**Kick-off: wheeled pool cleaner for the pressure side**

A pool-equipment brand wants a cleaner that we make for it under contract. It roams the floor of a private pool on the filter pump's return water. Owners want no booster pump and no electricity in the water. We build 40,000 a year. The product is mid-priced: cost matters, but dealers must be able to repair it.

**Supply and performance**
- Supply at the cleaner's hose: 0.9 bar, up to 75 L/min.
- Drive output, summed over the wheels: 0.9 N m at 30 rpm, and 2.2 N m when stalled by debris.
- Floor speed: at least 15 m/min.
- It collects leaves, grit and pebbles up to 12 mm, and stirs fine silt up for the pool's filter.
- It lands on its wheels when dropped in, and stays on them while driving.
- When stuck, it tries to free itself at least every 4 minutes.

**Size and mass**
- At most 430 mm long, 250 mm wide and 370 mm high, without hoses, trailing parts and filter bag.
- At most 3.5 kg dry, without the long hoses and the bag.

**Must fit**
- The brand's corrugated hose: 28 mm bore, with a right-handed helical rib 38 mm across and of 6 mm pitch. The hose must not twist up as the cleaner turns.
- The brand's filter bag: a neck 63 mm across, with two opposite prongs that hook outward.

**Environment and duty**
- Chlorinated water and full sun, three hours a day, 200 days a year.
- No grease or oil may reach the water, and nothing may scratch vinyl or tile.

**Service**
- A dealer changes tyres, bearings and drive parts with a screwdriver and pliers.

Processes and suppliers are open.

## Design

## Sharing out 75 L/min

At 0.9 bar a jet could reach 13.4 m/s. I count on 12 m/s after losses in hose and fittings.

- Turbine nozzle, 5.5 mm: 23.8 mm² × 12 m/s = 17 L/min.
- Three vacuum jets, 4.7, 4.7 and 5 mm: 39 L/min.
- Thrust jet, 3.5 mm: 7 L/min.
- Tail: about 6 L/min, set by a screw.

That makes 69 L/min.

The loads that size the pieces:

- One jammed wheel takes the whole 2.2 N m. Its belt then pulls 2.2 / 0.0215 = 102 N.
- The feed pipe slides in a sealed socket of 32.4 mm, so the water pushes pipe and manifold apart with 0.09 × 824 = 74 N.
- Someone sets the cleaner down on one wheel: 30 N.

## How it moves

| Choice | Taken | Alternative | Why it loses |
|---|---|---|---|
| Propulsion | turbine and wheels, 17 L/min | jet alone | 0.9 N m at an 87.5 mm radius is 10.3 N, which takes 51 L/min; the vacuum jets need 39 |
| Reduction, 20 to 1 | two stages | one pair | a 16-tooth pinion of module 1 needs a 322 mm gear |
| Wheels | three | four | one more axle, pulley and belt, and one wheel hangs free on an uneven floor |
| Drive to the far side | two toothed belts | gears | gaps of 120 and 72.5 mm need idlers with their own bearings |
| Bearings | open, acetal races, 316 balls | greased steel | grease in the pool |

At 30 rpm, 15 m/min needs a wheel of 159 mm. The tyres are 175 mm, which gives 16.5 m/min. One wheel sits on the drive shaft; the other two stand in tandem on the right, 192.5 mm apart.

## From jet to wheel

The turbine is 85 mm across and turns freely on the drive shaft. The jet strikes it 36 mm from the axis.

- At 600 rpm: 0.285 L/s × (12 − 2.3) m/s × 36 mm = 0.10 N m.
- At stall: 0.12 N m.

Gears of 24 to 96 teeth (module 0.8) and 16 to 80 (module 1) both need 48 mm centres. The train therefore folds back onto the drive shaft. If the flooded train passes on half the torque in motion and nine tenths at stall, the shaft gets 1.0 and 2.2 N m.

At stall the slow pinion carries 55 N on 7 mm of width: 55 / (7 × 1 × 0.295) = 27 MPa at its roots, against about 65 MPa at acetal's yield; fatigue is to be tested. Cross pins of 3 mm drive the gear and the belt pulley on the 8 mm shaft. The single wheel sits on a flat. If it alone jams, the ASA sees a peak of 3 × 2200 / (3.12² × 20) = 34 MPa, not far below its yield, and the 0.08 mm press fit already strains the hub by 1%. Creep must be worked out, and this needs a test; if the seat gives, it needs a cross pin like the gear's.

The right wheels turn on stub axles in blocks that slide 1.2 mm each way to tension the belts.

## Staying on three wheels

The float displaces 370 cm³ and lifts about 2.9 N net, 220 mm above the floor. A 0.4 kg steel weight pulls down 3.4 N, 41 mm above it. On its side these two turn the cleaner upright with about 2.9 × 0.179 = 0.5 N m; the weight of the other pieces works against that.

I estimate 5 N of weight in water, acting 50 mm inside the line from the single wheel to the front wheel: 0.25 N m against tipping. The thrust jet asks 0.18 N m, or 0.22 with its nozzle tilted 12° down. The margin is thin, and the hose's pull isn't counted. The back-up valve's 10 N, about 0.3 m up, could give 3 N m and tip the cleaner; a lower hose joint or a weaker jet may be needed.

## Lifting debris past the jets

The base runs 16 mm above the floor. Its mouth narrows from about 73 mm to a 57 mm throat. The jet boxes enter through two slots and leave 31 mm between their noses. The slots' edges lean 3°, so the mould's steel closes on them without rubbing. Wedge-shaped retainers fill the slots and hold the jets down.

The bag's prongs hook into two pockets milled inside the tube's rim. The oval pads outside give back most of the wall that the pockets take.

## Hoses that turn, and a way out of corners

Two swivels are to keep the hoses from twisting. Each has a 30 × 42 × 7 bearing for 0.09 × 679 = 61 N of water thrust, and a split ring that the water presses home. I estimate 0.05 N m of friction. Two screws hold each swivel's cap, with about 31 N on each; cement would lock the bearing in. The ears for these screws make the feed swivel 64 mm wide, and the shell's opening is 49 mm, so it has a notch for each ear.

The back-up valve sits in the hose. An impeller drives six stages of 4 to 1, 4096 to 1 in all, and turns a disc that shuts the cleaner's supply and opens a jet. That jet leaves at 9.4 mm and pulls with about 10 N. At an estimated 1300 rpm the cycle takes just over 3 minutes. The disc turns steadily, so the changeover is slow.

The thrust nozzle and the tail screw are set by hand. Five turns of the screw shut the tail down to a trickle.

## Pieces

At 40,000 a year moulds pay for every plastic piece but the tail's foam scrubber, which is cut from tube.

| Pieces | Material | Process |
|---|---|---|
| Base, vacuum tube, feed pipe, float, wheels, turbine housings | ASA, for sun | injection moulded; vacuum tube's pockets milled |
| Manifold and front jet, pans and lids | ASA | moulded, welded |
| Swivel bodies, elbows, hose nuts, thrust housing, tail barb, valve cases, collar, port plate and carrier | ASA | moulded; valve and tail threads cut, carrier's pin seats reamed |
| Top shell, rear cover | PC | moulded |
| Frame, axle blocks | PBT-GF30, stiff and takes up little water | moulded; blocks over their stubs |
| Gears, turbine, pulleys, belt divider, shields, jet retainers, thrust nozzle, swivel rings, valve impeller and diverter, tail clamps, keepers and jet, bag collar | acetal, runs wet | moulded; bores of drive gears and transfer pulley reamed |
| Tyres, wear rings | TPU, kind to vinyl | moulded |
| Hub caps | PP | moulded |
| Shafts, stub axles | 316 | turned; drive shaft also milled and cross-drilled |
| Weight | 316 | sawn |
| Tail screw | 316 | cold headed, thread rolled |

Bought: twelve ball bearings, two T5 belts, hoses, O-rings, clips, pins, ties and screws.

## Water lines

There are no cables. Three 9.5 × 13 mm vinyl tubes run from the manifold to the front jet, the thrust jet and the tail, with a tie at each end. None bends tighter than three diameters.

## Assembly and repair

1. Fit the tail outlet and thrust jet in the base's tower, then manifold, front jet, tubes, retainers, weight and lower turbine housing.
2. Build the drive on the frame in a jig that holds the gears in line. The right wheels slide into the hanging belts; then tension these.
3. Lower the drive into the base, add the upper housing and drive four screws.
4. Add vacuum tube and feed pipe, shell, cover, float, tail, hoses and valve.

For repair, take off hose, float and rear cover, and lift the shell over the swivel. The belts then lie open. The vacuum tube comes off with two screws and the drive with four.

## Check against the brief

- **Supply:** 69 L/min of 75 calculated while driving. Without the assumed losses it would be about 77, so this is to be tested; closing the tail screw takes off about 6. At the valve's changeover the back-up jet draws as well, and the pressure sags; how far must be measured.
- **Booster pump and electricity:** none in the design; water at the brief's 0.9 bar drives everything.
- **0.9 N m at 30 rpm, 2.2 N m stalled:** 1.0 and 2.2 N m calculated at the drive shaft, before the belts' losses. The stall figure has no reserve for these and rests on assumed gear losses, so the turbine nozzle must grow: 6 mm gives a fifth more torque for 3 L/min; to be tested.
- **Floor speed:** 16.5 m/min at 30 rpm without slip; to be tested. The tyres slip long before the drive stalls, so full torque serves only to clear jams.
- **Pebbles of 12 mm:** they fit under the base (16 mm) and between the jets (31 mm); lifting them, leaves and grit is to be tested. Anything over 16 mm thick, such as a large acorn, stays outside.
- **Silt:** to be tested.
- **Landing and staying on its wheels:** not shown; the moments of the other pieces and the hose must be worked out, then both tested.
- **Freeing itself within 4 minutes:** just over 3 estimated; to be tested.
- **Size:** met, 387 × 220 × 330 mm of 430 × 250 × 370, with the feed elbow at its highest.
- **Mass:** 3.0 kg of 3.5 estimated; to be weighed.
- **Hose and bag:** barbs and nuts match the hose; the bag's seat narrows from 63 to 62.7 mm, so the 63 mm neck binds. The seat must be widened to suit the neck's tolerance, which the brand has yet to give; then its fit and the hold of the prongs are to be tested.
- **Hose twist:** to be tested.
- **No grease or oil:** met; all twelve bearings run flooded and ungreased.
- **Scratching, sun and chlorine:** to be tested; the PC, PP, TPU and exposed acetal need UV-stabilised grades, not yet chosen.
- **Duty:** the turbine makes 22 million turns a season; bearing life is to be tested.
- **Service tools:** two screws free each swivel's cap. The bearing that the feed elbow traps is changed together with its spigot, cap and elbow, as one spare part. Tyres, screws and E-clips suit the tools; drawing the other bearings, the cross pins and the pressed-on single wheel, compound gear and wheel pulleys with pliers is to be tested.
- **Cost:** not costed; pieces, moulds and assembly must be priced before release.

There is no steering. Coverage depends on the thrust jet's aim and the back-up valve.

design.py (build123d, millimetres) builds the pieces and their assembly, and ends with product, the parts list, where each made piece names the folder of its shop programs. Its other words: bodies: what moves as one, the first standing still; joins: how the copies of a body hold; joints: a tree, each at 0 in the pose drawn; holds_by: the pair that keeps a setting, or hand, or load; stops: copies that meet at the end of a range; couples: gears, screws, belts and cables; rolls: how it runs on the floor; order: each copy with the way it comes from, and how far; show: about six seconds of the product at work; along: threaded on before the wire is fixed; yearly: how many are made in a year; spec: the ratings, loads, sizes and flows of such a product; drives: what moves each axis. Part 1 of 4:

FILE: design.py
"""Three-wheeled pressure-side pool cleaner: a water turbine drives the wheels, three jets lift debris up the tube."""

import functools
import itertools
import math

from build123d import *

# x runs to the rear, y to the two-wheel side; the origin lies on the floor under the drive shaft.

WALL = 2.3
DRAFT = 1
LEAST_DRAFT = 0.75
SHUT_OFF = 3  # the lean of an edge along which the halves of a mould close on each other
CORNER_R, ROOT_R = 1.2, 0.6  # inside corners between moulded walls, and at the roots of ribs and bosses
GATE_ROOM = 0.6  # for the stub that a gate leaves
FAR = 400

# Wheels
TYRE_D, TYRE_W, TYRE_LIP_D, TYRE_EDGE_R = 175, 30, 157, 4
TYRE_WALL = 2.8  # thin enough to strip off its core
TYRE_SEAT_D, TYRE_STRETCH = TYRE_D - 2 * TYRE_WALL, 0.6  # the rim's radius is so much larger than the tyre's seat
AXLE_Z = TYRE_D / 2
FRONT_X, REAR_X = -120, 72.5
LEFT_Y, RIGHT_Y = -97.5, 92
DISH_D, DISH_Z, CROWN_D, CROWN_Z = 140, 6.5, 84, 11.5
SWIRL_COUNT, SWIRL_H, SWIRL_FLANK = 3, 2.1, 1.5
SWIRL_INNER = [(-44, -64), (-45, -52), (-37, -36), (-21, -27), (-3, -24), (15, -26), (35, -28), (54, -24), (68, -16), (77, -9)]
SWIRL_OUTER = [(-40, -66), (-41, -53), (-34, -42), (-19, -35), (-3, -33), (15, -35), (33, -37), (52, -33), (68, -22), (76, -14)]
CAP_D, CAP_FLOOR_Z, CAP_RIM_Z, CAP_BEAD_Z, CAP_BEAD = 32, 3.5, 10, 6.5, 0.3
SINGLE_HUB_D, DOUBLE_HUB_D, HUB_RIB = 14, 24, 1.5

# Base and top shell
BODY_LEFT, BODY_RIGHT, BODY_REAR, BODY_CORNER_R = -80.5, 74, 124, 8
NOSE_X, NOSE_SLANT = -141, 28.5
QUARTER = [(70, BODY_LEFT), (100, -26.5)]  # the slanting rear face on the single-wheel side
SEAM_Z, SEAM_SLOPE = 81, 3
FLOOR_Z, RAMP_Z, FRONT_RAMP, REAR_RAMP, BILGE_R = 16, 60, 24, 38, 12
QUARTER_RAMP, QUARTER_RAMP_Z = 24, 74  # below that height the slanting rear face draws in toward the floor
TOWER_FRONT, TOWER_HALF, TOWER_TOP = 99, 25.4, 164
HORN_H, HORNS_NOSE, HORNS_LEFT, HORNS_RIGHT, HORN_REAR = 5, (-54, -18, 18, 54), (-70, 40), (-60, 35), 50  # they locate the shell
SHELL_WALL, DECK_EDGE_R, STERN_EDGE_R, HUMP_FOOT_R, SCOOP_EDGE_R = 2.4, 8, 4, 4, 2
DECK_NOSE = [0, 2, 9, 25, 52]  # stations behind the front edge, then along x
DECK_STATIONS = [0, 65, 135]
DECK_ROWS = {-86: [60, 85, 106, 123, 135, 143, 142, 138], -32: [60, 86, 108, 124, 136, 153, 160, 160],
             30: [60, 85, 105, 121, 132, 153, 159, 158], 80: [60, 82, 100, 114, 124, 144, 148, 144]}
HUMP_PLAN = [(-118, 0), (-110, 16), (-89, 33), (-58, 44), (-28, 46), (38, 41), (99, 32), (140, 29)]
HUMP_TOP = [(-121, 100), (-110, 146), (-95, 176), (-74, 199), (-41, 221), (0, 235), (45, 243), (145, 250)]
HUMP_DRAFT, HUMP_EDGE_R = 1.3, 6
SCOOP = [(35, 255), (37, 236), (42, 213), (55, 192), (76, 178), (100, 172), (132, 169)]
GATE_PAD_X, GATE_PAD_W, GATE_PAD_H, GATE_PAD_T = -35, 12, 2.4, 0.3  # behind the single wheel
HATCH_HALF, LEDGE_HALF, FLAP_HALF, COVER_T, COVER_EDGE_R, COVER_FRONT, COVER_BOTTOM = 22, 24.2, 27.5, 2, 1.8, 38, 129
SWIVEL_GAP_HALF, SWIVEL_GAP_REAR = 24.6, 68  # the shell lifts off over the feed swivel
SWIVEL_NOTCH_X, SWIVEL_NOTCH_HALF = (15, 31.6), 33  # and over the ears of its cap

# Vacuum tube and throat
TUBE_X, TUBE_TOP, TUBE_TOP_D, TUBE_FOOT_D = -41, 264, 67, 62.5
INLET_D, BELL_D, BELL_TOP, THROAT_TOP, COLLAR_H, COLLAR_PLAY = 57, 72, 25, 118, 10, 0.25
BAG_SEAT_D, BAG_SEAT_H, BAG_CATCH_W = 63, 8, 16  # the seat for the filter bag's neck
BAG_POCKET_Z, BAG_POCKET_H, BAG_POCKET_D, BAG_UNDERCUT = 251, 6, 25, 1.4  # the bag's prongs hook into two pockets, which are milled for want of lifters
TUBE_SCREWS, TUBE_EAR_W, TUBE_EAR_T = [(-15, -29), (-15, 29)], 13, 4  # two ears hold the tube to the frame
EAR_TIP, EAR_CHEEK_T, EAR_CHEEK_H, EAR_CHEEK_RUN = 5, 1.8, 10, 7  # a cheek on each side of the screw's head carries the ear up the collar
BADGE_Z, BADGE_W, BADGE_H, BADGE_T, BADGE_DOME = 250, 28, 19, 1.1, 0.5
LATCH_Z, LATCH_H, LATCH_HALF, LATCH_RIB_PITCH, LATCH_CATCH, SLIT = 199.7, 38, 12, 5, 1.3, 1.6
LATCH_ROOM, LATCH_SLOPE = 0.3, 20  # the barb clears the shell's ledge by so much, and its sloping underside takes up the rest of the scatter
SHELL_HOLE_D = 68.6
FLANGE_SCREWS_Z, FLANGE_T, HEEL_H = (142, 180, 218), 3.5, 8
FLANGE_PIN_Z, FLANGE_PIN_D = 206, 3.4

# Feed pipe, float and swivels
PIPE_X, PIPE_D, PIPE_BORE, PIPE_FOOT_Z, PIPE_BEND_Z, PIPE_LEAN = 24, 32, 26, 103, 241, 25
CUP_AT, CUP_D, NECK_D, STEM_D, STEM_TOP = 24, 42, 35, 29.8, 18
SWIVEL_CAP_D, SWIVEL_CAP_SKIRT, SWIVEL_CAP_ROOF, CUP_SKIRT, HOSE_STEM_TOP, CUP_BARB_AT = 47, 8, 2.7, 14, 13, -16
SWIVEL_BEARING, SWIVEL_BORE, CAGE_D, CAGE_ROOM = (42, 34.2, 7), 30, 38, 0.5  # 6806: outside, inner ring, width
SPIGOT_FLANGE_D, SPIGOT_FLANGE_T, JOURNAL_D, JOURNAL_L, SPIGOT_NOSE_D, WAY_D = 33, 2, 29, 6, 26, 23
SWIVEL_RING_D, SWIVEL_RING_T, SWIVEL_RING_H, SWIVEL_RING_GAP, SWIVEL_PLAY = 29.4, 1.5, 2, 0.3, 0.4
SWIVEL_EAR, SWIVEL_EAR_T, SWIVEL_EAR_TURNS = 28, 4, (105, -105)  # the cap's screws stand a little forward, clear of the hollow for the float
GLAND_D, GLAND_H = 32.4, 2.7  # for O-rings of 2 mm cord
ELBOW_BEND, ELBOW_L, ELBOW_BLEND, ELBOW_BORE, ELBOW_PLUG_D, PIPE_PLUG_D, PLUG_SHORT, PLUG_L = 26, 31, 24, 22, 26, 29, 2.5, 9  # each bend is a cemented socket
BARB_D, BARB_L, BARB_BEAD, HOSE_BORE = 28.4, 20, 0.7, 28
ARM_Z, ARM_D, ARM_END, ARM_GRIP_L, ARM_POCKETS, ARM_PITCH, ARM_WEB, ARM_FLARE = 220, 15, 113, 26, 5, 8.4, 6, 1
FLOAT_X, FLOAT_L, FLOAT_D, FLOAT_BAND, FLOAT_FULLNESS = 116, 127, 71, 4, 2.4
FLOAT_WALL, FLOAT_LAP, SOCKET_WALL, SOCKET_PLAY = 2.7, 6, 1.8, 0.04
NIB_REACH, NIB_ARC, NIB_GROOVE = 0.2, 24, 19  # two nibs in the socket click into that groove of the arm

# Hoses; they end at the back-up valve, without the four long hoses to the pool's wall
HOSE_CREST_D, HOSE_ROOT_D, HOSE_PITCH = 38, 33, 6  # both hoses are cut from one stock, whose rib is a right-handed helix
NUT_D, NUT_L, NUT_FLUTES, NUT_FLUTE_W, NUT_BORE = 45, 16, 16, 6.6, 38.6
NUT_THREAD_TURN, NUT_SQUEEZE, NUT_WAIST = 340, 0.15, 5  # a single turn of thread, which presses the hose down behind the barb's bead
SHORT_HOSE_VIA = [(113, 2, 326), (154, 9, 332)]
HOSE_SWIVEL_AT, HOSE_SWIVEL_WAY = (239, 45, 299), (0.79, 0.42, -0.45)
LEAD_HOSE_VIA = [(306, 98, 226), (336, 126, 156)]
VALVE_AT, VALVE_HEADING, VALVE_DIP = (424, 176), 30, 34
TIE_COLLAR_L, TIE_COLLAR_GAP, TIE_COLLAR_OPENS = 26, 52, (-0.2, -0.3, -1)

# Thrust jet and tail
THRUST_Z, THRUST_L, THRUST_BORE, THRUST_BALL_D, THRUST_SEAT_D, THRUST_EAR, THRUST_ELBOW = 151, 25, 3.5, 16, 13.6, 14.5, 26
THRUST_ROOT_D, THRUST_TIP_D = 10, 7.8
ELBOW_D, ELBOW_SPIGOT_D, ELBOW_SPIGOT_L, ELBOW_REACH, ELBOW_DROP = 12, 10, 5, 7, 8
ELBOW_KEY_W, ELBOW_KEY_H = 2, 1.4  # it turns the elbow's barb downward
TAIL_COLLAR_D, TAIL_COLLAR_L = 16, 8
TAIL_Z, TAIL_BODY_D, TAIL_BODY_L, TAIL_EAR, TAIL_ELBOW, TAIL_BORE = 111, 13, 27, 13, 11, 7
TAIL_SCREW_AT, TAIL_SCREW_D, TAIL_SCREW_L, TAIL_KNOB_D, TAIL_KNOB_H, TAIL_BOSS_H = 18, 6, 17, 10, 6, 11.5
TAIL_PITCH, TAIL_BLANK_D, TAIL_SCREW_NECK = 1, 5.35, 1.5  # the shank under a rolled M6 thread
TAIL_SEAT_D, TAIL_SCREW_TRAVEL = 5.8, 5  # the water's way narrows at the screw, whose round tip seats on its far wall
TAIL_D, TAIL_ID, TAIL_RIBS, TAIL_RIB_H, TAIL_CLAMP_AT, TAIL_CLAMP_W = 15, 10, 20, 0.25, 3.5, 6
TAIL_JET_D, TAIL_JET_L, TIP_CLAMP_AT = 4, 16, 1.5
TAIL_VIA = [(210, 5, 106), (262, 25, 89), (298, 50, 66), (332, 78, 34)]
TAIL_LANDING, TAIL_HEADING, TAIL_BEND_R, TAIL_BEND, TAIL_STRAIGHT = (388, 94), -5, 80, 115, 170
RING_D, RING_W, RING_WEB, RING_COUNT, RING_FIRST, RING_PITCH, KEEPER_D, KEEPER_W = 30, 7, 4.6, 7, 184, 60, 21, 8
SCRUBBER_D, SCRUBBER_BORE, SCRUBBER_L = 30, 14, 50

# Water ways and weight inside the base
TUBE_OD, TUBE_ID, NIPPLE_L, NIPPLE_BORE = 13, 9.5, 15, 7  # 3/8 inch vinyl tube
THRUST_TUBE_VIA, TAIL_TUBE_VIA = [(85, -10, 45), (100, -10, 72), (97, -4, 107)], [(85, 6, 41), (107, 2, 66)]  # no bend is tighter than three diameters
PAN_Z, PAN_H, PORT_Z = 27, 16, 35
TONGUE_HALF, JET_R, JET_D, JET_H, TWIN_JET_Y = 12, 22, 4.7, 12, 6
CHIN_L, CHIN_H, CHIN_R, PAN_EDGE_R = 11.5, 7, 6, 1.5  # the slope under each jet box leads debris past it
PAN_REAR, PAN_BAR, PAN_LEFT, PAN_RIGHT, REAR_PORT_Y, SIDE_PORT_Y = 45, 29, -55, 67, 8.5, 59
FRONT_END, FRONT_STEP, FRONT_PORT_AT = -93, -75, (-84, 3)
FRONT_JET_D = 5  # wider than the twin jets, to make up for its long tube
LIP_H, DIRECTOR_H, DIRECTOR_W = 1.5, 0.4, 0.7  # each lid's locating lip, and the energy director of its weld
NOZZLE_X, NOZZLE_D, NOZZLE_TOP = 36, 5.5, 55
RETAINER_WINGS, RETAINER_TOP, WING_SPAN, WING_GAP, RETAINER_ARC = (78, 104), THROAT_TOP - GATE_ROOM, 42, 24, 90
PAN_PEGS, FRONT_PEG, PEG_D, PEG_L = [(37, -30), (37, 40)], (-87, -4.5), 4, 6
FLOOR_RIB_T, LEDGE_L, THROAT_WEB_TOP = 1.8, 10, 45  # two ledges under the manifold's ends and a web from the throat to a post take the water's thrust at the feed pipe's foot
WEIGHT_AT, WEIGHT_SIDE, WEIGHT_L, WEIGHT_EDGE_R, WEIGHT_Z, WEIGHT_CUP_TOP = (66, 46), 35, 41, 1, 20.5, 30  # under the rear axle, where it cancels the float's lift and most of its moment

# Frame
DECK_Z, DECK_T, FRAME_WALL, FRAME_BOTTOM, FRAME_TOP, FRAME_NOSE_TOP = 81, 2.5, 3, 69, 116, 98
FRAME_LEFT, FRAME_RIGHT, FRAME_REAR, FRAME_SETBACK, BAY_Y, BAY_REAR = -75.5, 53, 89, 9, -37.5, 50
FRAME_CORNER_R, SHELF_CORNER, CROSS_WALL_T = 5, (-60, -52), 2.6  # the shelf ahead of the turbine takes a screw
FRAME_SCREWS = [(-72, -45.5), (60, -56), (-136, 29), (80, 21)]  # the first two also hold the turbine cover
BLOCK_Y, BLOCK_SCREWS, BLOCK_H, BLOCK_DEPTH, BLOCK_SLIDE = 43.5, (9.5, -28.5), 9, 22, 1.2
BLOCK_NOSE_D, BLOCK_RIB_X, BLOCK_RIB_Y, BLOCK_RIB_T, BLOCK_CORNER_R, BLOCK_FOOT_R = 11, 6.5, 27, 2.2, 1, 1.5
BRACE_FRONT, BRACE_Y, BRACE_TOP, BRACE_T = -55, 43, 106, 2.2  # the box rib on the right wall
SCREW_D, SCREW_HEAD_D, PILOT_D, FILLED_PILOT_D, CLEAR_D, BOSS_D = 4.2, 8, 3.4, 3.6, 4.6, 8.6  # No. 8 screws; the wider pilot is for glass-filled plastic
SHORT_SCREW_L, LONG_SCREW_L, HOUSING_EAR_T = 13, 19, 2
WASHER_ID, WASHER_OD, WASHER_T = 4.3, 7.4, 1  # ASME B18.21.1, No. 8

# Drive train
SHAFT_D, SHAFT_FLAT = 8, 1.5  # cold-drawn bar
PRESS_BORE, SLIP_BORE, WHEEL_PRESS, WHEEL_GRIP = 7.97, 8.03, 0.08, 20  # reamed acetal hubs, and the single wheel's moulded seat
CROSS_PIN_L, CROSS_PIN_HOLE, PIN_SLOT_W, PIN_BOSS_WALL = 16, 2.98, 3.2, 2.3  # ISO 2338, 3 x 16, in reamed holes
END_PLAY = 0.3  # beside the clips, for the scatter of the mouldings
GROOVE_D, GROOVE_W, CLIP_T, CLIP_D, CLIP_MOUTH = 6, 0.8, 0.7, 12, 5.2  # DIN 6799 size 6
BEARING_PRESS, BEARING_EDGE = 0.06, 0.3  # a seat's corner is no rounder than the bearing's edge
BIG_BEARING, SMALL_BEARING = (19, 11.5, 6), (16, 10.6, 5)  # 698 and 688: outside, inner ring, width
FAST_MODULE, FAST_PINION, FAST_WHEEL, FAST_W = 0.8, 24, 96, 4.5  # from the turbine to the compound gear
SLOW_MODULE, SLOW_PINION, SLOW_WHEEL, SLOW_W = 1, 16, 80, 7  # from there to the drive gear
BACKLASH, GEAR_WEB, GEAR_ROOM_R, SLEEVE_D = 0.14, 2.3, 43.3, 10.6
GEAR_CENTRES, GEAR_DIP = SLOW_MODULE * (SLOW_PINION + SLOW_WHEEL) / 2 + 0.1, 12
TURBINE_D, VANE_COUNT, VANE_L, VANE_W, TURBINE_Y, TURBINE_DISC = 85, 20, 13, 8, -41.5, 1.8
COMPOUND_Y, DRIVE_GEAR_Y, HOUSING_WALL, HOUSING_GAP = -55, -60.5, 1.8, 2
BELT_PITCH, BELT_W, PULLEY_TEETH, PULLEY_D, PULLEY_W, PULLEY_FLANGE_D, PULLEY_FLANGE_T = 5, 5, 27, 42.2, 12.2, 49, 1.2  # T5, DIN 7721
PULLEY_LEAD = 4.5  # only this free end of the teeth has draft, and it stays within 0.1 of the standard's diameter
PULLEY_CORNER_R, SHIELD_T, SHIELD_NOSE, DIVIDER_T = 0.8, 2.4, 0.7, 1.2

# Back-up valve
CASE_D, CASE_PITCH, CASE_BORE, CASE_DEPTH, CASE_CONE, CASE_THREAD_L, VALVE_COLLAR_D = 92, 2, 83, 42, 30, 12, 100
TIMER_MODULE, TIMER_PINION, TIMER_WHEEL, TIMER_STAGES, TIMER_W, TIMER_STEP, TIMER_TOP = 0.6, 14, 56, 6, 2.5, 3.2, -16.5
TIMER_CENTRES = TIMER_MODULE * (TIMER_PINION + TIMER_WHEEL) / 2  # the gears' play on their pins opens the mesh
CARRIER_RIB_T, CARRIER_RIB_H = 1.6, 6
PIN_D, IMPELLER_D, IMPELLER_H, IMPELLER_BLADES = 3, 25, 8, 4
PLATE_D, PLATE_Z, PLATE_T, BACKUP_JET_R, BACKUP_JET_D, BACKUP_JET_TOP, MAIN_PORT = 78, -5.5, 2.5, 31.5, 10, 42, (7, 24, 66)
DIVERTER_BLANK, DIVERTER_SPOKE, JET_WINDOW, PLATE_KEY_W, PLATE_KEY_H = 80, 8, 64, 3, 1
PORT_LAND, PORT_RELIEF, PLATE_RIB_R, PLATE_RIB_T, PLATE_RIBS, PIN_CAP_H = 2.5, 0.5, 14, 2.6, (0, 45, 135, 180, 225, 315), 2

# Worked out from the above
UP, DOWN, REAR, AHEAD, RIGHT, LEFT = (0, 0, 1), (0, 0, -1), (1, 0, 0), (-1, 0, 0), (0, 1, 0), (0, -1, 0)
COMPOUND_X = -GEAR_CENTRES * math.cos(math.radians(GEAR_DIP))
COMPOUND_Z = AXLE_Z - GEAR_CENTRES * math.sin(math.radians(GEAR_DIP))
PULLEY_R = PULLEY_TEETH * BELT_PITCH / (2 * math.pi)
PULLEY_Y = FRAME_RIGHT + SHIELD_T
COLLAR_Z = THROAT_TOP - COLLAR_H
LID_Z = PAN_Z + PAN_H
LID_TOP = LID_Z + WALL
NOZZLE_Y = TURBINE_Y - VANE_W / 2
SEAM = Plane((0, 0, SEAM_Z), z_dir=Vector(UP).rotate(Axis.Y, -SEAM_SLOPE))


def tan(degrees):
    return math.tan(math.radians(degrees))


def polar(r, degrees):
    return r * math.cos(math.radians(degrees)), r * math.sin(math.radians(degrees))


def outline(points):
    """A face through (x, y) corners; a third number rounds that corner."""
    corners = [Vector(p[0], p[1]) for p in points]
    runs = []
    for k, point in enumerate(points):
        here, before, after = corners[k], corners[k - 1], corners[(k + 1) % len(points)]
        if len(point) < 3 or point[2] <= 0:
            runs.append([here])
            continue
        back, on = (before - here).normalized(), (after - here).normalized()
        half = math.radians(back.get_angle(on)) / 2
        leg, sag = point[2] / math.tan(half), point[2] / math.sin(half) - point[2]
        runs.append([here + back * leg, here + (back + on).normalized() * sag, here + on * leg])
    edges = []
    for run, following in zip(runs, runs[1:] + runs[:1]):
        if len(run) == 3:
            edges.append(Edge.make_three_point_arc(*run))
        if (run[-1] - following[0]).length > 1e-6:
            edges.append(Edge.make_line(run[-1], following[0]))
    return Face(Wire(edges))


def handedness(points):
    """1 if the corners run anticlockwise, else -1."""
    return math.copysign(1, sum(a[0] * b[1] - a[1] * b[0] for a, b in zip(points, points[1:] + points[:1])))


def inset(points, by):
    """The same outline, so much further in."""
    corners = [Vector(p[0], p[1]) for p in points]
    hand = handedness(points)
    moved = []
    for k, point in enumerate(points):
        come, go = (corners[k] - corners[k - 1]).normalized(), (corners[(k + 1) % len(points)] - corners[k]).normalized()
        one, two = (Vector(-way.Y, way.X) * hand for way in (come, go))
        spot = corners[k] + (one + two) * (by / (1 + one.dot(two)))
        radius = max(point[2] - by * math.copysign(1, come.cross(go).Z * hand), 0.4) if len(point) > 2 else 0
        moved.append((spot.X, spot.Y, radius) if radius else (spot.X, spot.Y))
    return moved


def rectangle(x0, x1, y0, y1, r=0):
    return [(x, y, r) if r else (x, y) for x, y in ((x0, y0), (x1, y0), (x1, y1), (x0, y1))]


def block(shape, wide, narrow, draft=DRAFT, plane=Plane.XY, mode=Mode.ADD):
    """Extrudes an outline from the level "wide" of a plane to the level "narrow", with draft."""
    way = math.copysign(1, narrow - wide)
    start = plane.offset(wide)
    if isinstance(shape, list):
        shape = [(p[0], way * p[1], *p[2:]) for p in shape]
        shape = outline(shape if handedness(shape) > 0 else shape[::-1])
        start = Plane(start.origin, plane.x_dir, plane.z_dir * way)
    return extrude(start * shape, abs(narrow - wide), dir=plane.z_dir * way, taper=draft, mode=mode)


def spin(profile, plane=Plane.XY, mode=Mode.ADD, arc=360):
    """Revolves a (radius, height) outline about the normal of a plane."""
    face = Plane(plane.origin, plane.x_dir, -plane.y_dir) * (outline(profile) if isinstance(profile, list) else profile)
    return revolve(face, Axis(plane.origin, plane.z_dir), arc, mode=mode)


def peg(at, d, wide, narrow, draft=LEAST_DRAFT, plane=Plane.XY, mode=Mode.ADD):
    """A round boss, d across at the level "wide", with draft toward the level "narrow"."""
    axis = Plane(plane.from_local_coords((*at, 0)), plane.x_dir, plane.z_dir)
    return spin([(0, wide), (d / 2, wide), (d / 2 - abs(narrow - wide) * tan(draft), narrow), (0, narrow)], axis, mode)


def bore(at, d, mouth, end, draft=0, plane=Plane.XY):
    return peg(at, d, mouth, end, draft, plane, Mode.SUBTRACT)


def creases(part, hollow, among=None):
    """The edges of a body, or those among the given ones, where two faces meet sharply: its inside corners if hollow, else its outside ones."""
    sides = {}
    for face in part.faces():
        for edge in face.edges():
            if among is None or edge in among:
                sides.setdefault(edge, []).append(face)
    found = []
    for edge, faces in sides.items():
        middle = edge @ 0.5
        one, two = faces[0].normal_at(middle), faces[-1].normal_at(middle)
        if one.get_angle(two) > 20 and part.is_inside(middle + (one - two) * 0.05) == hollow:
            found.append(edge)
    return found


def rooted(body, features, r=ROOT_R):
    """A body with ribs or bosses on it, whose roots are rounded."""
    with BuildPart() as joined:
        add([body, *features])
        fillet(creases(joined.part, True, set(new_edges(body, *features, combined=joined.part))), r)
    return joined.part


def pocket(plan, mouth, floor, draft=DRAFT, r=CORNER_R):
    """The room of a moulded pocket, with the corners round its floor rounded."""
    with BuildPart() as room:
        block(plan, mouth, floor, draft)
        fillet(room.faces().sort_by(Axis.Z)[0 if floor < mouth else -1].edges(), r)
    return room.part


def facing(origin, way, across=None):
    """The plane at origin whose normal is way."""
    way = Vector(way).normalized()
    return Plane(origin, across or Vector(RIGHT).cross(way), way)


SIDE = Plane.XZ  # sketches in (x, z); its levels count toward the single wheel
END = Plane.YZ  # sketches in (y, z); its levels count toward the rear


# ---------------------------------------------------------------- base, shell and cover

def nose_x(y, back=0):
    """The slanting front edge at y, moved square to itself by back."""
    return NOSE_X - y * tan(NOSE_SLANT) + back / math.cos(math.radians(NOSE_SLANT))


def seam_z(x):
    return SEAM_Z + x * tan(SEAM_SLOPE)


def tower_plane(z):
    """The inner face of the tower's rear wall at height z; its x points down."""
    return facing((BODY_REAR - WALL + (z - SEAM_Z) * tan(DRAFT), 0, z), Vector(REAR).rotate(Axis.Y, DRAFT))


BODY_PLAN = [(nose_x(BODY_LEFT), BODY_LEFT, BODY_CORNER_R), (*QUARTER[0], 6), QUARTER[1], (BODY_REAR, QUARTER[1][1], 2.5),
             (BODY_REAR, BODY_RIGHT, 6), (nose_x(BODY_RIGHT), BODY_RIGHT, BODY_CORNER_R)]
NOSE = facing((NOSE_X, 0, 0), Vector(LEFT).rotate(Axis.Z, NOSE_SLANT), Vector(REAR).rotate(Axis.Z, NOSE_SLANT))
QUARTER_FACE = facing((*QUARTER[0], 0), Vector(QUARTER[0]) - Vector(QUARTER[1]), (Vector(QUARTER[1]) - Vector(QUARTER[0])).cross(Vector(UP)))
SHELL_REAR = facing((BODY_REAR + 1.3, 0, SEAM_Z), Vector(REAR).rotate(Axis.Y, -LEAST_DRAFT))
THROAT = Plane((TUBE_X, 0, 0))
TROUGH_PEGS = [(-14, NOZZLE_Y), (14, NOZZLE_Y)]
TROUGH_FOOT_Z = 31


def hull(skin):
    """The tray's outside, carried up to the top of the tower; skin moves it inward."""
    flare = (TOWER_TOP + 1 - SEAM_Z) * tan(DRAFT)
    with BuildPart() as ramp:  # under the slanting rear face; the tower's foot keeps its width
        block(inset([(QUARTER_RAMP, 2 * QUARTER_RAMP_Z - FLOOR_Z), (-2 * QUARTER_RAMP, 2 * FLOOR_Z - QUARTER_RAMP_Z), (FAR, 2 * FLOOR_Z - QUARTER_RAMP_Z)], -skin), -FAR / 4, FAR / 4, 0, QUARTER_FACE)
        block(inset(rectangle(-FAR, FAR, QUARTER[1][1], FAR), skin - flare), TOWER_TOP + 1, -FAR / 4, mode=Mode.SUBTRACT)
    with BuildPart() as tray:
        block(inset(BODY_PLAN, skin - flare), TOWER_TOP + 1, FLOOR_Z - 1)
        add(ramp.part, mode=Mode.SUBTRACT)
        for plane, profile in (
            (NOSE, [(-FRONT_RAMP, 2 * RAMP_Z - FLOOR_Z), (FRONT_RAMP, FLOOR_Z, 20), (FAR, FLOOR_Z), (FAR, FAR), (-FRONT_RAMP, FAR)]),
            (SIDE, [(BODY_REAR + REAR_RAMP, 2 * RAMP_Z - FLOOR_Z + 6), (BODY_REAR - REAR_RAMP, FLOOR_Z, 20), (-FAR, FLOOR_Z), (-FAR, FAR), (BODY_REAR + REAR_RAMP, FAR)]),
            (END, [(BODY_LEFT - 8, RAMP_Z + 40), (BODY_LEFT + 5, FLOOR_Z, BILGE_R), (BODY_RIGHT - 1.5, FLOOR_Z, BILGE_R), (BODY_RIGHT + 3, RAMP_Z + 40), (BODY_RIGHT + 3, FAR), (BODY_LEFT - 8, FAR)]),
        ):
            block(inset(profile, skin), -FAR, FAR, 0, plane, Mode.INTERSECT)
    return tray.part


def axle_notches(toward, mode=Mode.SUBTRACT, reach=3):
    """Notches round the hubs in both side walls, open to the seam; toward is 1 if they open upward."""
    left, right = (-BODY_LEFT + reach, -BODY_LEFT - 5), (-BODY_RIGHT - reach, -BODY_RIGHT + 5)
    notches = [(0, SINGLE_HUB_D / 2 + 2.5, 0, left), *((x, DOUBLE_HUB_D / 2 + 4.5, BLOCK_SLIDE, right) for x in (FRONT_X, REAR_X))]
    cutters = []
    for x, r, slide, levels in notches:
        floor, mouth = r + slide - 1, r + slide + 3
        shape = [(x - mouth, AXLE_Z + toward * 40), (x - floor, AXLE_Z - toward * r, r - 1), (x + floor, AXLE_Z - toward * r, r - 1), (x + mouth, AXLE_Z + toward * 40)]
        cutters.append(block(shape, *levels, 0, SIDE, mode))
    return cutters


def throat_r(z):
    return INLET_D / 2 + (THROAT_TOP - z) * tan(LEAST_DRAFT)


def throat_profile(foot):
    """The throat's wall from the level foot up."""
    return [(throat_r(foot), foot), (throat_r(foot) + WALL, foot), (INLET_D / 2 + WALL, THROAT_TOP), (INLET_D / 2, THROAT_TOP)]


def throat_slot(play=0):
    half = TONGUE_HALF + 0.3 - play
    top = half + (THROAT_TOP + 1 - PAN_Z) * tan(SHUT_OFF)
    return [(-half, PAN_Z), (half, PAN_Z), (top, THROAT_TOP + 1), (-top, THROAT_TOP + 1)]


def horns():
    """Ribs up the walls, and their tips, which stand inside the shell and locate it."""
    places = [((nose_x(y), y), NOSE_SLANT, 1) for y in HORNS_NOSE] + [((x, BODY_LEFT), 90, 0) for x in HORNS_LEFT] + [((x, BODY_RIGHT), -90, 0) for x in HORNS_RIGHT]
    ribs, tips = [], []
    for (x, y), inward, setback in [*places, ((BODY_REAR, HORN_REAR), 180, 0.1)]:
        plane, gap, seam = Plane((x, y, 0), (*polar(1, inward), 0), UP), SHELL_WALL + 0.2 + setback, seam_z(x)
        ribs.append(block(rectangle(0, gap + 2.7, -1.4, 1.4), FLOOR_Z, seam + 1, 0.55, plane))
        tips.append(block(rectangle(gap, gap + 2, -0.7, 0.7), seam - 0.4, seam + HORN_H, 2, plane))
    return ribs, tips


def weight_plan():
    half = WEIGHT_SIDE / 2
    return rectangle(-half, half, -half, half, WEIGHT_EDGE_R)


def base_room():
    """The inside of the tray, with the corners between its walls and ramps rounded."""
    with BuildPart() as room:
        add(hull(WALL))
        fillet([e for e in creases(room.part, False) if BELL_TOP < e.center().Z < TOWER_TOP], CORNER_R)
    return room.part


def floor_ribs():
    """The ledges on which the manifold's ends lie, each at the foot of a wall's rib, and the web from the throat to the nearest post."""
    half, post = FLOOR_RIB_T / 2, Vector(FRAME_SCREWS[0]) - THROAT.origin
    with BuildPart() as ribs:
        block(rectangle(HORNS_LEFT[1] - half, HORNS_LEFT[1] + half, BODY_LEFT, PAN_LEFT + LEDGE_L), FLOOR_Z, PAN_Z)
        block(rectangle(HORNS_RIGHT[1] - half, HORNS_RIGHT[1] + half, PAN_RIGHT - LEDGE_L, BODY_RIGHT), FLOOR_Z, PAN_Z)
        block(rectangle(INLET_D / 2, post.length, -half, half), FLOOR_Z, THROAT_WEB_TOP, 0.55, Plane(THROAT.origin, post, UP))
        spin([(0, 0), (BELL_D / 2 + WALL, 0), (BELL_D / 2 + WALL, FLOOR_Z), (throat_r(BELL_TOP) + WALL / 2, BELL_TOP), (INLET_D / 2 + WALL / 2, THROAT_TOP), (0, THROAT_TOP)], THROAT, Mode.SUBTRACT)
        add(hull(WALL / 2), mode=Mode.INTERSECT)
    return ribs.part


def make_base():
    outside, inside, midwall = hull(0), base_room(), hull(WALL / 2)
    floor = FLOOR_Z + WALL
    post_top = DECK_Z - DECK_T
    cup, half = Plane((*WEIGHT_AT, 0)), WEIGHT_SIDE / 2 - 2
    horn_ribs, horn_tips = horns()
    with BuildPart() as tower:
        block(rectangle(TOWER_FRONT - 1, FAR, -TOWER_HALF - 1, TOWER_HALF + 1), FLOOR_Z + 4, TOWER_TOP, LEAST_DRAFT)
        block([(TOWER_FRONT - 2, TOWER_TOP - 8), (TOWER_FRONT + 8, TOWER_TOP + 1), (TOWER_FRONT - 2, TOWER_TOP + 1)], -FAR, FAR, 0, SIDE, Mode.SUBTRACT)
    with BuildPart() as tower_room:
        block(rectangle(TOWER_FRONT - 5, FAR, -TOWER_HALF + 2.4, TOWER_HALF - 2.4), TOWER_TOP + 1, FLOOR_Z, 0.55)
        add(hull(WALL), mode=Mode.INTERSECT)
        fillet([e for e in creases(tower_room.part, False) if e.center().X > TOWER_FRONT and e.center().Z < TOWER_TOP], CORNER_R)
    with BuildPart() as above_seam:
        block(rectangle(-FAR, FAR, -FAR, FAR), 0, FAR, 0, SEAM)
        add(tower.part, mode=Mode.SUBTRACT)
    with BuildPart() as tray:
        add(outside)
        fillet([e for e in creases(tray.part, True) if e.center().Z < QUARTER_RAMP_Z], CORNER_R)
        add([inside, above_seam.part], mode=Mode.SUBTRACT)
    with BuildPart() as ribs:
        add(horn_ribs)
        for y in (-half / 2, half / 2):  # the weight stands on two of them
            block(rectangle(-half, half, y - 0.8, y + 0.8), FLOOR_Z, WEIGHT_Z, DRAFT, cup)
        add(midwall, mode=Mode.INTERSECT)
        add(above_seam.part, mode=Mode.SUBTRACT)
    with BuildPart() as posts:  # what stands on the floor
        for at in FRAME_SCREWS:
            peg(at, BOSS_D + 4.5, FLOOR_Z, post_top, 2)
        for at in (*PAN_PEGS, FRONT_PEG):
            peg(at, PEG_D + 4, FLOOR_Z, PAN_Z, DRAFT)
        for at in TROUGH_PEGS:
            peg(at, PEG_D + 4.4, FLOOR_Z, TROUGH_FOOT_Z + PEG_L, DRAFT)
        add(midwall, mode=Mode.INTERSECT)
    with BuildPart() as weight_cup:
        block(inset(weight_plan(), -WALL), FLOOR_Z, WEIGHT_CUP_TOP, DRAFT, cup)
        block(inset(weight_plan(), -0.5), WEIGHT_CUP_TOP, FLOOR_Z, DRAFT, cup, Mode.SUBTRACT)
        add(midwall, mode=Mode.INTERSECT)
    with BuildPart() as tower_walls:
        add(tower.part)
        add(tower_room.part, mode=Mode.SUBTRACT)
        add(midwall, mode=Mode.INTERSECT)
    with BuildPart() as base:
        add(rooted(tray.part, [posts.part + weight_cup.part, *ribs.solids()]))
        add([tower_walls.part, *horn_tips, floor_ribs()])
        # throat with its bell mouth, slotted for the jets
        foot = BELL_D / 2 + 1.6
        spin([(BELL_D / 2, FLOOR_Z + 0.5), (foot + WALL, FLOOR_Z + 0.5), (foot + WALL, floor), (foot, floor, WALL), *throat_profile(PAN_Z)[1:], (throat_r(BELL_TOP), BELL_TOP)], THROAT)
        spin([(0, FLOOR_Z - 1), (BELL_D / 2 + 1.2, FLOOR_Z - 1), (throat_r(BELL_TOP), BELL_TOP), (0, BELL_TOP)], THROAT, Mode.SUBTRACT)
        block(throat_slot(), TUBE_X - BELL_D / 2, TUBE_X + BELL_D / 2, 0, END, Mode.SUBTRACT)
        for at in FRAME_SCREWS:  # posts: cored from below, pilot hole from above
            bore(at, BOSS_D + 0.2, FLOOR_Z - 1, post_top - SHORT_SCREW_L - 2, 2)
            bore(at, PILOT_D, post_top, post_top - SHORT_SCREW_L + 0.5)
        for at in (*PAN_PEGS, FRONT_PEG):
            bore(at, PEG_D, PAN_Z, floor, LEAST_DRAFT)
        for at in TROUGH_PEGS:
            bore(at, PEG_D, TROUGH_FOOT_Z + PEG_L, TROUGH_FOOT_Z, LEAST_DRAFT)
            bore(at, PEG_D + 0.4, FLOOR_Z - 1, TROUGH_FOOT_Z - 2, DRAFT)
        for x in (-40, -20, 0, 20):  # drains under the drive gear
            block(rectangle(x - 4, x + 4, -64, -55, 2), floor + 2, FLOOR_Z - 1, 3, mode=Mode.SUBTRACT)
        axle_notches(1)
        # holes in the tower, along the slide
        wall_from, wall_to = BODY_REAR + 5, BODY_REAR - WALL - 2
        bore((0, THRUST_Z), THRUST_SEAT_D, wall_from, wall_to, plane=END)
        bore((0, TAIL_Z), TAIL_COLLAR_D + 0.6, wall_from, wall_to, plane=END)
        block(rectangle(-5.4, 5.4, TAIL_Z - TAIL_BOSS_H - 0.6, TAIL_Z, 1), wall_from, wall_to, 0, END, Mode.SUBTRACT)  # keyway
        for at in tower_screws():
            bore(at, CLEAR_D + 0.2, wall_from, wall_to, plane=END)
    return base.part


def tower_screws():
    return [(-THRUST_EAR, THRUST_Z), (THRUST_EAR, THRUST_Z), (-TAIL_EAR, TAIL_Z), (TAIL_EAR, TAIL_Z), (0, THRUST_Z - THRUST_EAR)]


def beside(points, by, stretch=1):
    """The points of a curve, moved to its right by a wall's thickness."""
    moved = []
    for k, (x, z) in enumerate(points):
        before, after = Vector(points[max(k - 1, 0)]), Vector(points[min(k + 1, len(points) - 1)])
        here = Vector(x, z)
        way = sum((run.normalized() for run in (here - before, after - here) if run.length), Vector()).normalized()
        moved.append((x + way.Y * by * stretch, z - way.X * by))
    return moved


def chords(points):
    """How far each point lies along the line through them all."""
    return [0, *itertools.accumulate((Vector(b) - Vector(a)).length for a, b in zip(points, points[1:]))]


def under(points, *corners):
    """A face bounded by a spline and straight lines back to its start."""
    ends = [points[-1], *corners, points[0]]
    return Face(Wire([Edge.make_spline([Vector(p) for p in points]), *(Edge.make_line(a, b) for a, b in zip(ends, ends[1:]))]))


def ridges(part, longer):
    """The long, curved edges of a body that stand clear of its lowest level."""
    return [e for e in part.edges() if e.geom_type != GeomType.LINE and e.center().Z > RAMP_Z + 5 and e.length > longer]


def deck(skin):
    """The low, wide part of the shell; skin moves its faces inward."""
    (x0, y0), (x1, y1) = QUARTER
    slant = (y1 - y0) / (x1 - x0)
    stern = [(-FAR, -FAR / 2), (x0 - (FAR / 2 + y0) / slant, -FAR / 2), (BODY_REAR, y0 + (BODY_REAR - x0) * slant), (BODY_REAR, FAR / 2), (-FAR, FAR / 2)]
    flare, lean = SEAM_Z * tan(DRAFT), (FAR - SEAM_Z) * tan(DRAFT)
    sides = [(BODY_LEFT - flare, 0), (BODY_RIGHT + flare, 0), (BODY_RIGHT - lean, FAR), (BODY_LEFT + lean, FAR)]
    sections = []
    for y, heights in DECK_ROWS.items():
        points = beside(list(zip([nose_x(y) + back for back in DECK_NOSE] + DECK_STATIONS, heights)), skin, 1 / math.cos(math.radians(NOSE_SLANT)))
        points[0] = (points[0][0] - 0.5, RAMP_Z)
        sections.append(SIDE.offset(-y) * under(points, (points[-1][0], RAMP_Z)))
    with BuildPart() as body:
        loft(sections)
        block(inset(sides, skin), -FAR, FAR, 0, END, Mode.INTERSECT)
        fillet([e for e in ridges(body.part, 200) if e.bounding_box().size.X > 150], DECK_EDGE_R - skin)
        block(inset(stern, skin - 1.5), RAMP_Z - 1, 170, 3, mode=Mode.INTERSECT)
        corner = max(body.edges().filter_by(GeomType.LINE), key=lambda e: e.length)  # hidden in the hump
        fillet([e for e in body.edges() if e.bounding_box().min.X > x0 - 10 and e.center().Z > RAMP_Z + 5 and e != corner], STERN_EDGE_R - skin)
    return body.part


def hump(skin):
    """The boat-shaped fin round both tubes."""
    plan = [(x, -y) for x, y in HUMP_PLAN[:0:-1]] + HUMP_PLAN
    stern = HUMP_PLAN[-1][0]
    sections = []
    for z in (RAMP_Z, TUBE_TOP):
        first, *between, last = beside(plan, skin + (z - SEAM_Z + 10) * tan(HUMP_DRAFT))
        curve = Edge.make_spline([Vector(x, y, z) for x, y in ((stern, first[1]), *between, (stern, last[1]))], parameters=chords(plan))
        sections.append(Face(Wire([curve, Edge.make_line(curve @ 1, curve @ 0)])))
    top = beside([(HUMP_TOP[0][0] - 9, RAMP_Z - 20), *HUMP_TOP], skin)
    with BuildPart() as body:
        loft(sections, ruled=True)
        block(under(top, (top[-1][0], RAMP_Z - 20)), -60, 60, 0, SIDE, Mode.INTERSECT)
        fillet(ridges(body.part, 300), HUMP_EDGE_R - skin)
    return body.part


def scoop(depth):
    """What lies above the hollow for the float, lowered by depth."""
    points = beside(SCOOP, depth)
    return under(points, (200, points[-1][1]), (200, 280), (points[0][0], 280))


def shell_body(skin):
    """The shell's outside; with skin, what lies so far inside it."""
    halves = deck(skin), hump(skin)
    body = halves[0] + halves[1]
    if not skin:
        body = body.fillet(HUMP_FOOT_R, [e for e in new_edges(*halves, combined=body) if e.center().Z > RAMP_Z + 5])
    with BuildPart() as shell:
        add(body)
        block(scoop(skin * 2 * COVER_T / SHELL_WALL), -60, 60, 0, SIDE, Mode.SUBTRACT)
        split(bisect_by=SHELL_REAR.offset(-skin), keep=Keep.BOTTOM)
        rims = [e for e in ridges(shell.part, 100) if e.bounding_box().min.X > SCOOP[0][0] - 2 * skin and e.bounding_box().min.Z > TOWER_TOP - skin]
        fillet(rims, CORNER_R if skin else SCOOP_EDGE_R)
    return shell.part


def cover_plan(play):
    """The rear cover from above; it narrows toward the front, for draft."""
    front, rear = COVER_FRONT - play, FAR / 2
    return [(x, side * (LEDGE_HALF + play + (x - BODY_REAR) * tan(LEAST_DRAFT))) for x, side in ((front, -1), (rear, -1), (rear, 1), (front, 1))]


def tower_gap():
    return rectangle(TOWER_FRONT, FAR, -TOWER_HALF - 0.9, TOWER_HALF + 0.9)


def make_top_shell():
    outside, room = shell_body(0), shell_body(SHELL_WALL)
    front = PIPE_X - PIPE_D / 2 - 1.2
    with BuildPart() as openings:
        block(scoop(COVER_T), -60, 60, 0, SIDE)  # ledge for the rear cover
        block(cover_plan(1), ARM_Z - 4, TOWER_TOP - 2, LEAST_DRAFT, mode=Mode.INTERSECT)
        block(rectangle(COVER_FRONT, FAR, -HATCH_HALF, HATCH_HALF), HUMP_TOP[-1][1], TOWER_TOP - 3, LEAST_DRAFT)
        block(rectangle(front, SWIVEL_GAP_REAR, -SWIVEL_GAP_HALF, SWIVEL_GAP_HALF, 22), HUMP_TOP[-1][1], TOWER_TOP - 3, LEAST_DRAFT)
        block(rectangle(*SWIVEL_NOTCH_X, -SWIVEL_NOTCH_HALF, SWIVEL_NOTCH_HALF, 3), HUMP_TOP[-1][1], TOWER_TOP - 3, LEAST_DRAFT)
        block(tower_gap(), RAMP_Z + 10, TOWER_TOP + 0.5, LEAST_DRAFT)
        peg((TUBE_X, 0), SHELL_HOLE_D + 1.3, LATCH_Z + 50, LATCH_Z - 10)
        axle_notches(-1, Mode.ADD)
    with BuildPart() as shell:
        add(outside)
        r = SHELL_HOLE_D / 2
        spin([(r - 1, LATCH_Z - 6), (r + 3, LATCH_Z - 6), (r + 1.8, LATCH_Z), (r - 1, LATCH_Z)], Plane(THROAT.origin, (*polar(1, 160), 0), UP), arc=40)  # the ledge under the tube's latch
        add(room, mode=Mode.SUBTRACT)
        block(rectangle(GATE_PAD_X - GATE_PAD_W / 2, GATE_PAD_X + GATE_PAD_W / 2, BODY_LEFT - GATE_PAD_T, BODY_LEFT + 1), -1, GATE_PAD_H, 0, SEAM)
        split(bisect_by=SEAM, keep=Keep.TOP)
        add(openings.part, mode=Mode.SUBTRACT)
    return shell.part


def make_rear_cover():
    wall, face = tower_plane(THRUST_Z), WALL + COVER_T
    with BuildPart() as cover:
        block(scoop(COVER_T), -60, 60, 0, SIDE)
        block(cover_plan(0), 0, ARM_Z - ARM_D / 2 - 2, 0, mode=Mode.INTERSECT)
        split(bisect_by=wall.offset(face), keep=Keep.BOTTOM)
        block(rectangle(THRUST_Z - SCOOP[-2][1], THRUST_Z - COVER_BOTTOM, -FLAP_HALF, FLAP_HALF, 2), WALL, face, 0, wall)  # the flap laps over the shell's rear edges
        block(scoop(0), -61, 61, 0, SIDE, Mode.SUBTRACT)
        flap = cover.faces().filter_by(wall).sort_by(Axis.X)[-1]
        fillet(flap.edges().sort_by(Axis.Z)[-1], COVER_EDGE_R)
        for at, d in zip([(0, 0), *THRUST_EARS], (THRUST_SEAT_D + 2, SCREW_HEAD_D + 1, SCREW_HEAD_D + 1, CLEAR_D)):
            bore(at, d, face + 1, WALL - 1, plane=wall)
    return cover.part


# ---------------------------------------------------------------- vacuum tube, feed pipe, float

def tube_r(z):
    return (TUBE_FOOT_D + (TUBE_TOP_D - TUBE_FOOT_D) * (z - THROAT_TOP) / (TUBE_TOP - THROAT_TOP)) / 2


def vacuum_bore():
    """The tube's bore from the throat up, with the seat for the bag's neck."""
    seat = TUBE_TOP - BAG_SEAT_H
    return [(INLET_D / 2, THROAT_TOP + COLLAR_PLAY), (BAG_SEAT_D / 2 - 1, seat), (BAG_SEAT_D / 2 - 0.15, seat), (BAG_SEAT_D / 2, TUBE_TOP)]

def vacuum_tube_moulding():
    foot, socket = COLLAR_Z, INLET_D / 2 + WALL + COLLAR_PLAY
    rim = TUBE_TOP_D / 2
    with BuildPart() as oval:
        for level, edge in ((rim - 6, -2), (rim + 2, 3)):
            with BuildSketch(SIDE.offset(level)):
                with Locations((0, BADGE_Z)):
                    Ellipse(BADGE_W / 2 - edge, BADGE_H / 2 - edge + 1)
        loft()
        mirror(about=SIDE)
    with BuildPart() as badge:  # the plain, domed oval pad on each side
        low, high = BADGE_Z - BADGE_H / 2 - 2, BADGE_Z + BADGE_H / 2 + 2
        dome = Edge.make_three_point_arc(*((tube_r(z) + BADGE_T - drop, z) for z, drop in ((low, BADGE_DOME), (BADGE_Z, 0), (high, BADGE_DOME))))
        spin(Face(Wire([dome, *Wire.make_polygon([dome @ 1, (rim - 1, high), (rim - 1, low), dome @ 0], close=False).edges()])))
        add(oval.part, mode=Mode.INTERSECT)
    root, tip = ((SHELL_HOLE_D / 2 + out, LATCH_Z + LATCH_ROOM + out * tan(LATCH_SLOPE)) for out in (-LATCH_CATCH / 2, LATCH_CATCH))
    barb = [root, tip, (tip[0], tip[1] + 0.6)]
    with BuildPart() as grips:  # the ribs of the latch that holds the shell down; the lowest is its barb
        for k in range(4):
            z, reach = LATCH_Z + k * LATCH_RIB_PITCH, SHELL_HOLE_D / 2 + LATCH_CATCH - 0.3 * k
            edge = [(reach, z + 0.06), (reach, z + 1)] if k else barb
            spin([(tube_r(z) - 1, z - 0.12), *edge, (tube_r(z) - 1, z + LATCH_RIB_PITCH - 0.3)], Plane.XY.rotated((0, 0, 150)), arc=60)
        block(rectangle(-LATCH_HALF - 1, LATCH_HALF + 1, LATCH_Z - 1, TUBE_TOP), 0, -TUBE_TOP_D, 0, END, Mode.INTERSECT)
    barrel = spin([(socket + 0.16, foot), (socket + WALL, foot + 0.3), (socket + WALL, THROAT_TOP + 0.8), (tube_r(THROAT_TOP + 3.5), THROAT_TOP + 3.5), (rim, TUBE_TOP - 0.3),
                   *vacuum_bore()[::-1], (socket, THROAT_TOP + COLLAR_PLAY)], Plane.XY.rotated((0, 0, -45)))
    with BuildPart() as flange:  # to the feed pipe
        low, high = FLANGE_SCREWS_Z[0] - 7, FLANGE_SCREWS_Z[-1] + 7
        edge = PIPE_X - PIPE_D / 2 - TUBE_X - 1.5
        heel = SHELL_HOLE_D / 2 + 0.2  # the flange runs on as a heel that keeps the shell under the latch
        block([(tube_r(low) - 1.5, low), (edge, low, 3), (edge, high, 3), (heel, high), (heel, high + HEEL_H), (tube_r(high) - 1.5, high + 2 * HEEL_H)], 0, -FLANGE_T, 2, SIDE)
    with BuildPart() as tube:
        add([rooted(barrel, [flange.part]), badge.part, grips.part])
        for z in (FLANGE_SCREWS_Z[0] + 12, FLANGE_SCREWS_Z[1] + 14):  # gussets
            plan = [(tube_r(z) - 1.4, 1), (edge - 1, 1), (edge - 1.1, FLANGE_T + 0.3), (tube_r(z) - 2.8, 11.5)]
            loft([Plane((0, 0, z + side * 0.9), REAR, Vector(UP).rotate(Axis.X, -side * DRAFT)) * outline(plan) for side in (-1, 1)])
        for z in FLANGE_SCREWS_Z:
            bore((-TUBE_X, z), CLEAR_D, 1, -FLANGE_T - 1, plane=SIDE)
        bore((-TUBE_X, FLANGE_PIN_Z), FLANGE_PIN_D + 0.2, 1, -FLANGE_T - 1, plane=SIDE)
        for x, y in TUBE_SCREWS:  # ears
            ear, half, way = Plane((x - TUBE_X, 0, foot), REAR, UP), TUBE_EAR_W / 2, math.copysign(1, y)
            tip, gap = y + way * EAR_TIP, TUBE_EAR_W / 2 - EAR_CHEEK_T
            seat = Plane((x - TUBE_X, y, foot + TUBE_EAR_T), REAR, Vector(UP).rotate(Axis.X, -way * 0.6))
            with BuildPart(mode=Mode.PRIVATE) as tab:
                block([(-half - 0.6, 0), (half + 0.6, 0), (half, tip, 1), (-half, tip, 1)], 0, EAR_CHEEK_H + 1, 0, ear)
                block([(0, foot), (tip, foot), (tip, foot + TUBE_EAR_T + 0.5), (tip - way * EAR_CHEEK_RUN, foot + EAR_CHEEK_H), (0, foot + EAR_CHEEK_H + 0.5)], 0, TUBE_TOP_D, 0, END, Mode.INTERSECT)
                block([(0.4 - gap, -y), (gap - 0.4, -y), (gap, way * (EAR_TIP + 1)), (-gap, way * (EAR_TIP + 1))], 0, EAR_CHEEK_H, 0, seat, Mode.SUBTRACT)
                bore((0, 0), 2 * socket + WALL, foot - 1, THROAT_TOP + 2)
                bore((0, y), CLEAR_D + 0.2, 0, TUBE_EAR_T + 1, plane=ear)
            add(tab.part)
        for turn in (90, 270):  # notches for the prongs of the bag
            z, span = TUBE_TOP - 2 * BAG_SEAT_H, math.degrees(2 * BAG_CATCH_W / BAG_SEAT_D)
            spin([(INLET_D / 2, z), (BAG_SEAT_D / 2 - 0.4, z), (BAG_SEAT_D / 2 - 0.25, z + BAG_SEAT_H + 1), (INLET_D / 2, z + BAG_SEAT_H + 1)],
                 Plane.XY.rotated((0, 0, turn - span / 2)), Mode.SUBTRACT, span)
        half, top = LATCH_HALF, LATCH_Z + LATCH_H
        slit = [(-half - SLIT, top), (-half - SLIT, LATCH_Z - SLIT), (half + SLIT, LATCH_Z - SLIT), (half + SLIT, top), (half, top), (half, LATCH_Z), (-half, LATCH_Z), (-half, top)]
        block(inset(slit, -0.15), -rim - 3, -INLET_D / 2 + 4, 1.2, END, Mode.SUBTRACT)
    return tube.part


BAG_POCKET_Y = BAG_SEAT_D / 2 + BAG_UNDERCUT - BAG_POCKET_D / 2


def make_vacuum_tube():
    moulding = vacuum_tube_moulding()
    with BuildPart() as tube:
        add(moulding)
        for y in (-BAG_POCKET_Y, BAG_POCKET_Y):
            bore((0, y), BAG_POCKET_D, BAG_POCKET_Z, BAG_POCKET_Z + BAG_POCKET_H)
    return tube.part


LEAN = Vector(UP).rotate(Axis.Y, PIPE_LEAN)
PIPE_HEAD = facing((-PLUG_SHORT * tan(PIPE_LEAN) / 2, 0, PIPE_BEND_Z), LEAN)
CUP_STEP, SPIGOT_END, SOCKET_L = -SWIVEL_CAP_SKIRT - 0.2, -JOURNAL_L - SWIVEL_RING_H - SWIVEL_PLAY, PLUG_L + 0.3
SWIVEL_EARS = [polar(SWIVEL_EAR, turn) for turn in SWIVEL_EAR_TURNS]
SWIVEL_SCREW_Z = SWIVEL_EAR_T - SWIVEL_CAP_SKIRT  # under the heads of the cap's screws
ELBOW_FOOT = facing((-PLUG_SHORT * tan(ELBOW_BEND) / 2, 0, 0), Vector(UP).rotate(Axis.Y, -ELBOW_BEND))


def cup_inside():
    """A swivel cup from the rim that clamps the bearing down to the floor under the seal ring."""
    recess, step, floor = SPIGOT_FLANGE_D / 2 + GATE_ROOM + 0.15, -SPIGOT_FLANGE_T - SWIVEL_PLAY, SPIGOT_END - SWIVEL_PLAY
    return [(CAGE_D / 2, 0), (CAGE_D / 2 - 0.5, -CAGE_ROOM), (recess, -CAGE_ROOM), (recess - 0.05, step), (SWIVEL_RING_D / 2 + 0.6, step), (SWIVEL_RING_D / 2 + 0.04, step - 1),
            (SWIVEL_RING_D / 2 - 0.02, floor), (WAY_D / 2 + 0.5, floor)]


def cup_lap(foot):
    """The cup's outside where the cap fits over it."""
    return [(CUP_D / 2 - 0.2, 0), (CUP_D / 2 + 0.02, -0.4), (CUP_D / 2 + 0.1, foot)]


def swivel_ears(wide, narrow):
    """Two ears on a swivel's skirt, for the screws of its cap."""
    root, half = SWIVEL_CAP_D / 2 - 1.2, BOSS_D / 2 + 0.2
    tip = SWIVEL_EAR + half
    for turn in SWIVEL_EAR_TURNS:
        block([(root, -half), (tip, -half, 3), (tip, half, 3), (root, half)], wide, narrow, DRAFT, Plane.XY.rotated((0, 0, turn)))


def swivel_bosses():
    """The cup's bosses, into which the cap's screws bite."""
    for at in SWIVEL_EARS:
        peg(at, BOSS_D, -SWIVEL_CAP_SKIRT, SWIVEL_SCREW_Z - SHORT_SCREW_L, DRAFT)
        bore(at, PILOT_D + 0.15, -SWIVEL_CAP_SKIRT, SWIVEL_SCREW_Z - SHORT_SCREW_L, LEAST_DRAFT)


def barb_outside(root, way):
    """A barb for the feed hose, from its root to its tip."""
    r = BARB_D / 2
    return [(r, root), (r, root + way * (BARB_L - 6)), (r + BARB_BEAD, root + way * (BARB_L - 5.3)), (r + BARB_BEAD, root + way * (BARB_L - 4)), (r - 0.7, root + way * BARB_L)]


def plug(joint, d, way):
    """The plug of a cemented bend; it is longest on the side that the straight bore leaves thick."""
    slant = math.degrees(math.atan((PLUG_L - PLUG_SHORT) / d))
    end = facing(joint.from_local_coords((0, 0, way * (PLUG_L + PLUG_SHORT) / 2)), (joint.z_dir * way).rotate(Axis.Y, -way * slant))
    with BuildPart() as stub:
        peg((0, 0), d, 0, way * (PLUG_L + 1), 0, joint)
        spin([(0, 0), (d, -d * tan(DRAFT)), (d, d), (0, d)], end, Mode.SUBTRACT)
    return stub.part


def pipe_bore():
    """It runs straight up through the leaning plug."""
    return bore((0, 0), PIPE_BORE, PIPE_FOOT_Z, PIPE_BEND_Z + 16, 0.65)


def grip_r(along):
    """The crests of the float arm's grip."""
    return ARM_D / 2 - along * tan(LEAST_DRAFT)


def arm_core():
    """The stepped hole up the float arm."""
    tip, root = ARM_END - PIPE_X, PIPE_D / 2 - 0.5
    return spin([(0, tip), (4.3, tip), (3.9, tip - ARM_GRIP_L), (3.25, tip - ARM_GRIP_L - 1), (2.75, root), (0, root)], facing((0, 0, ARM_Z), REAR), Mode.SUBTRACT)
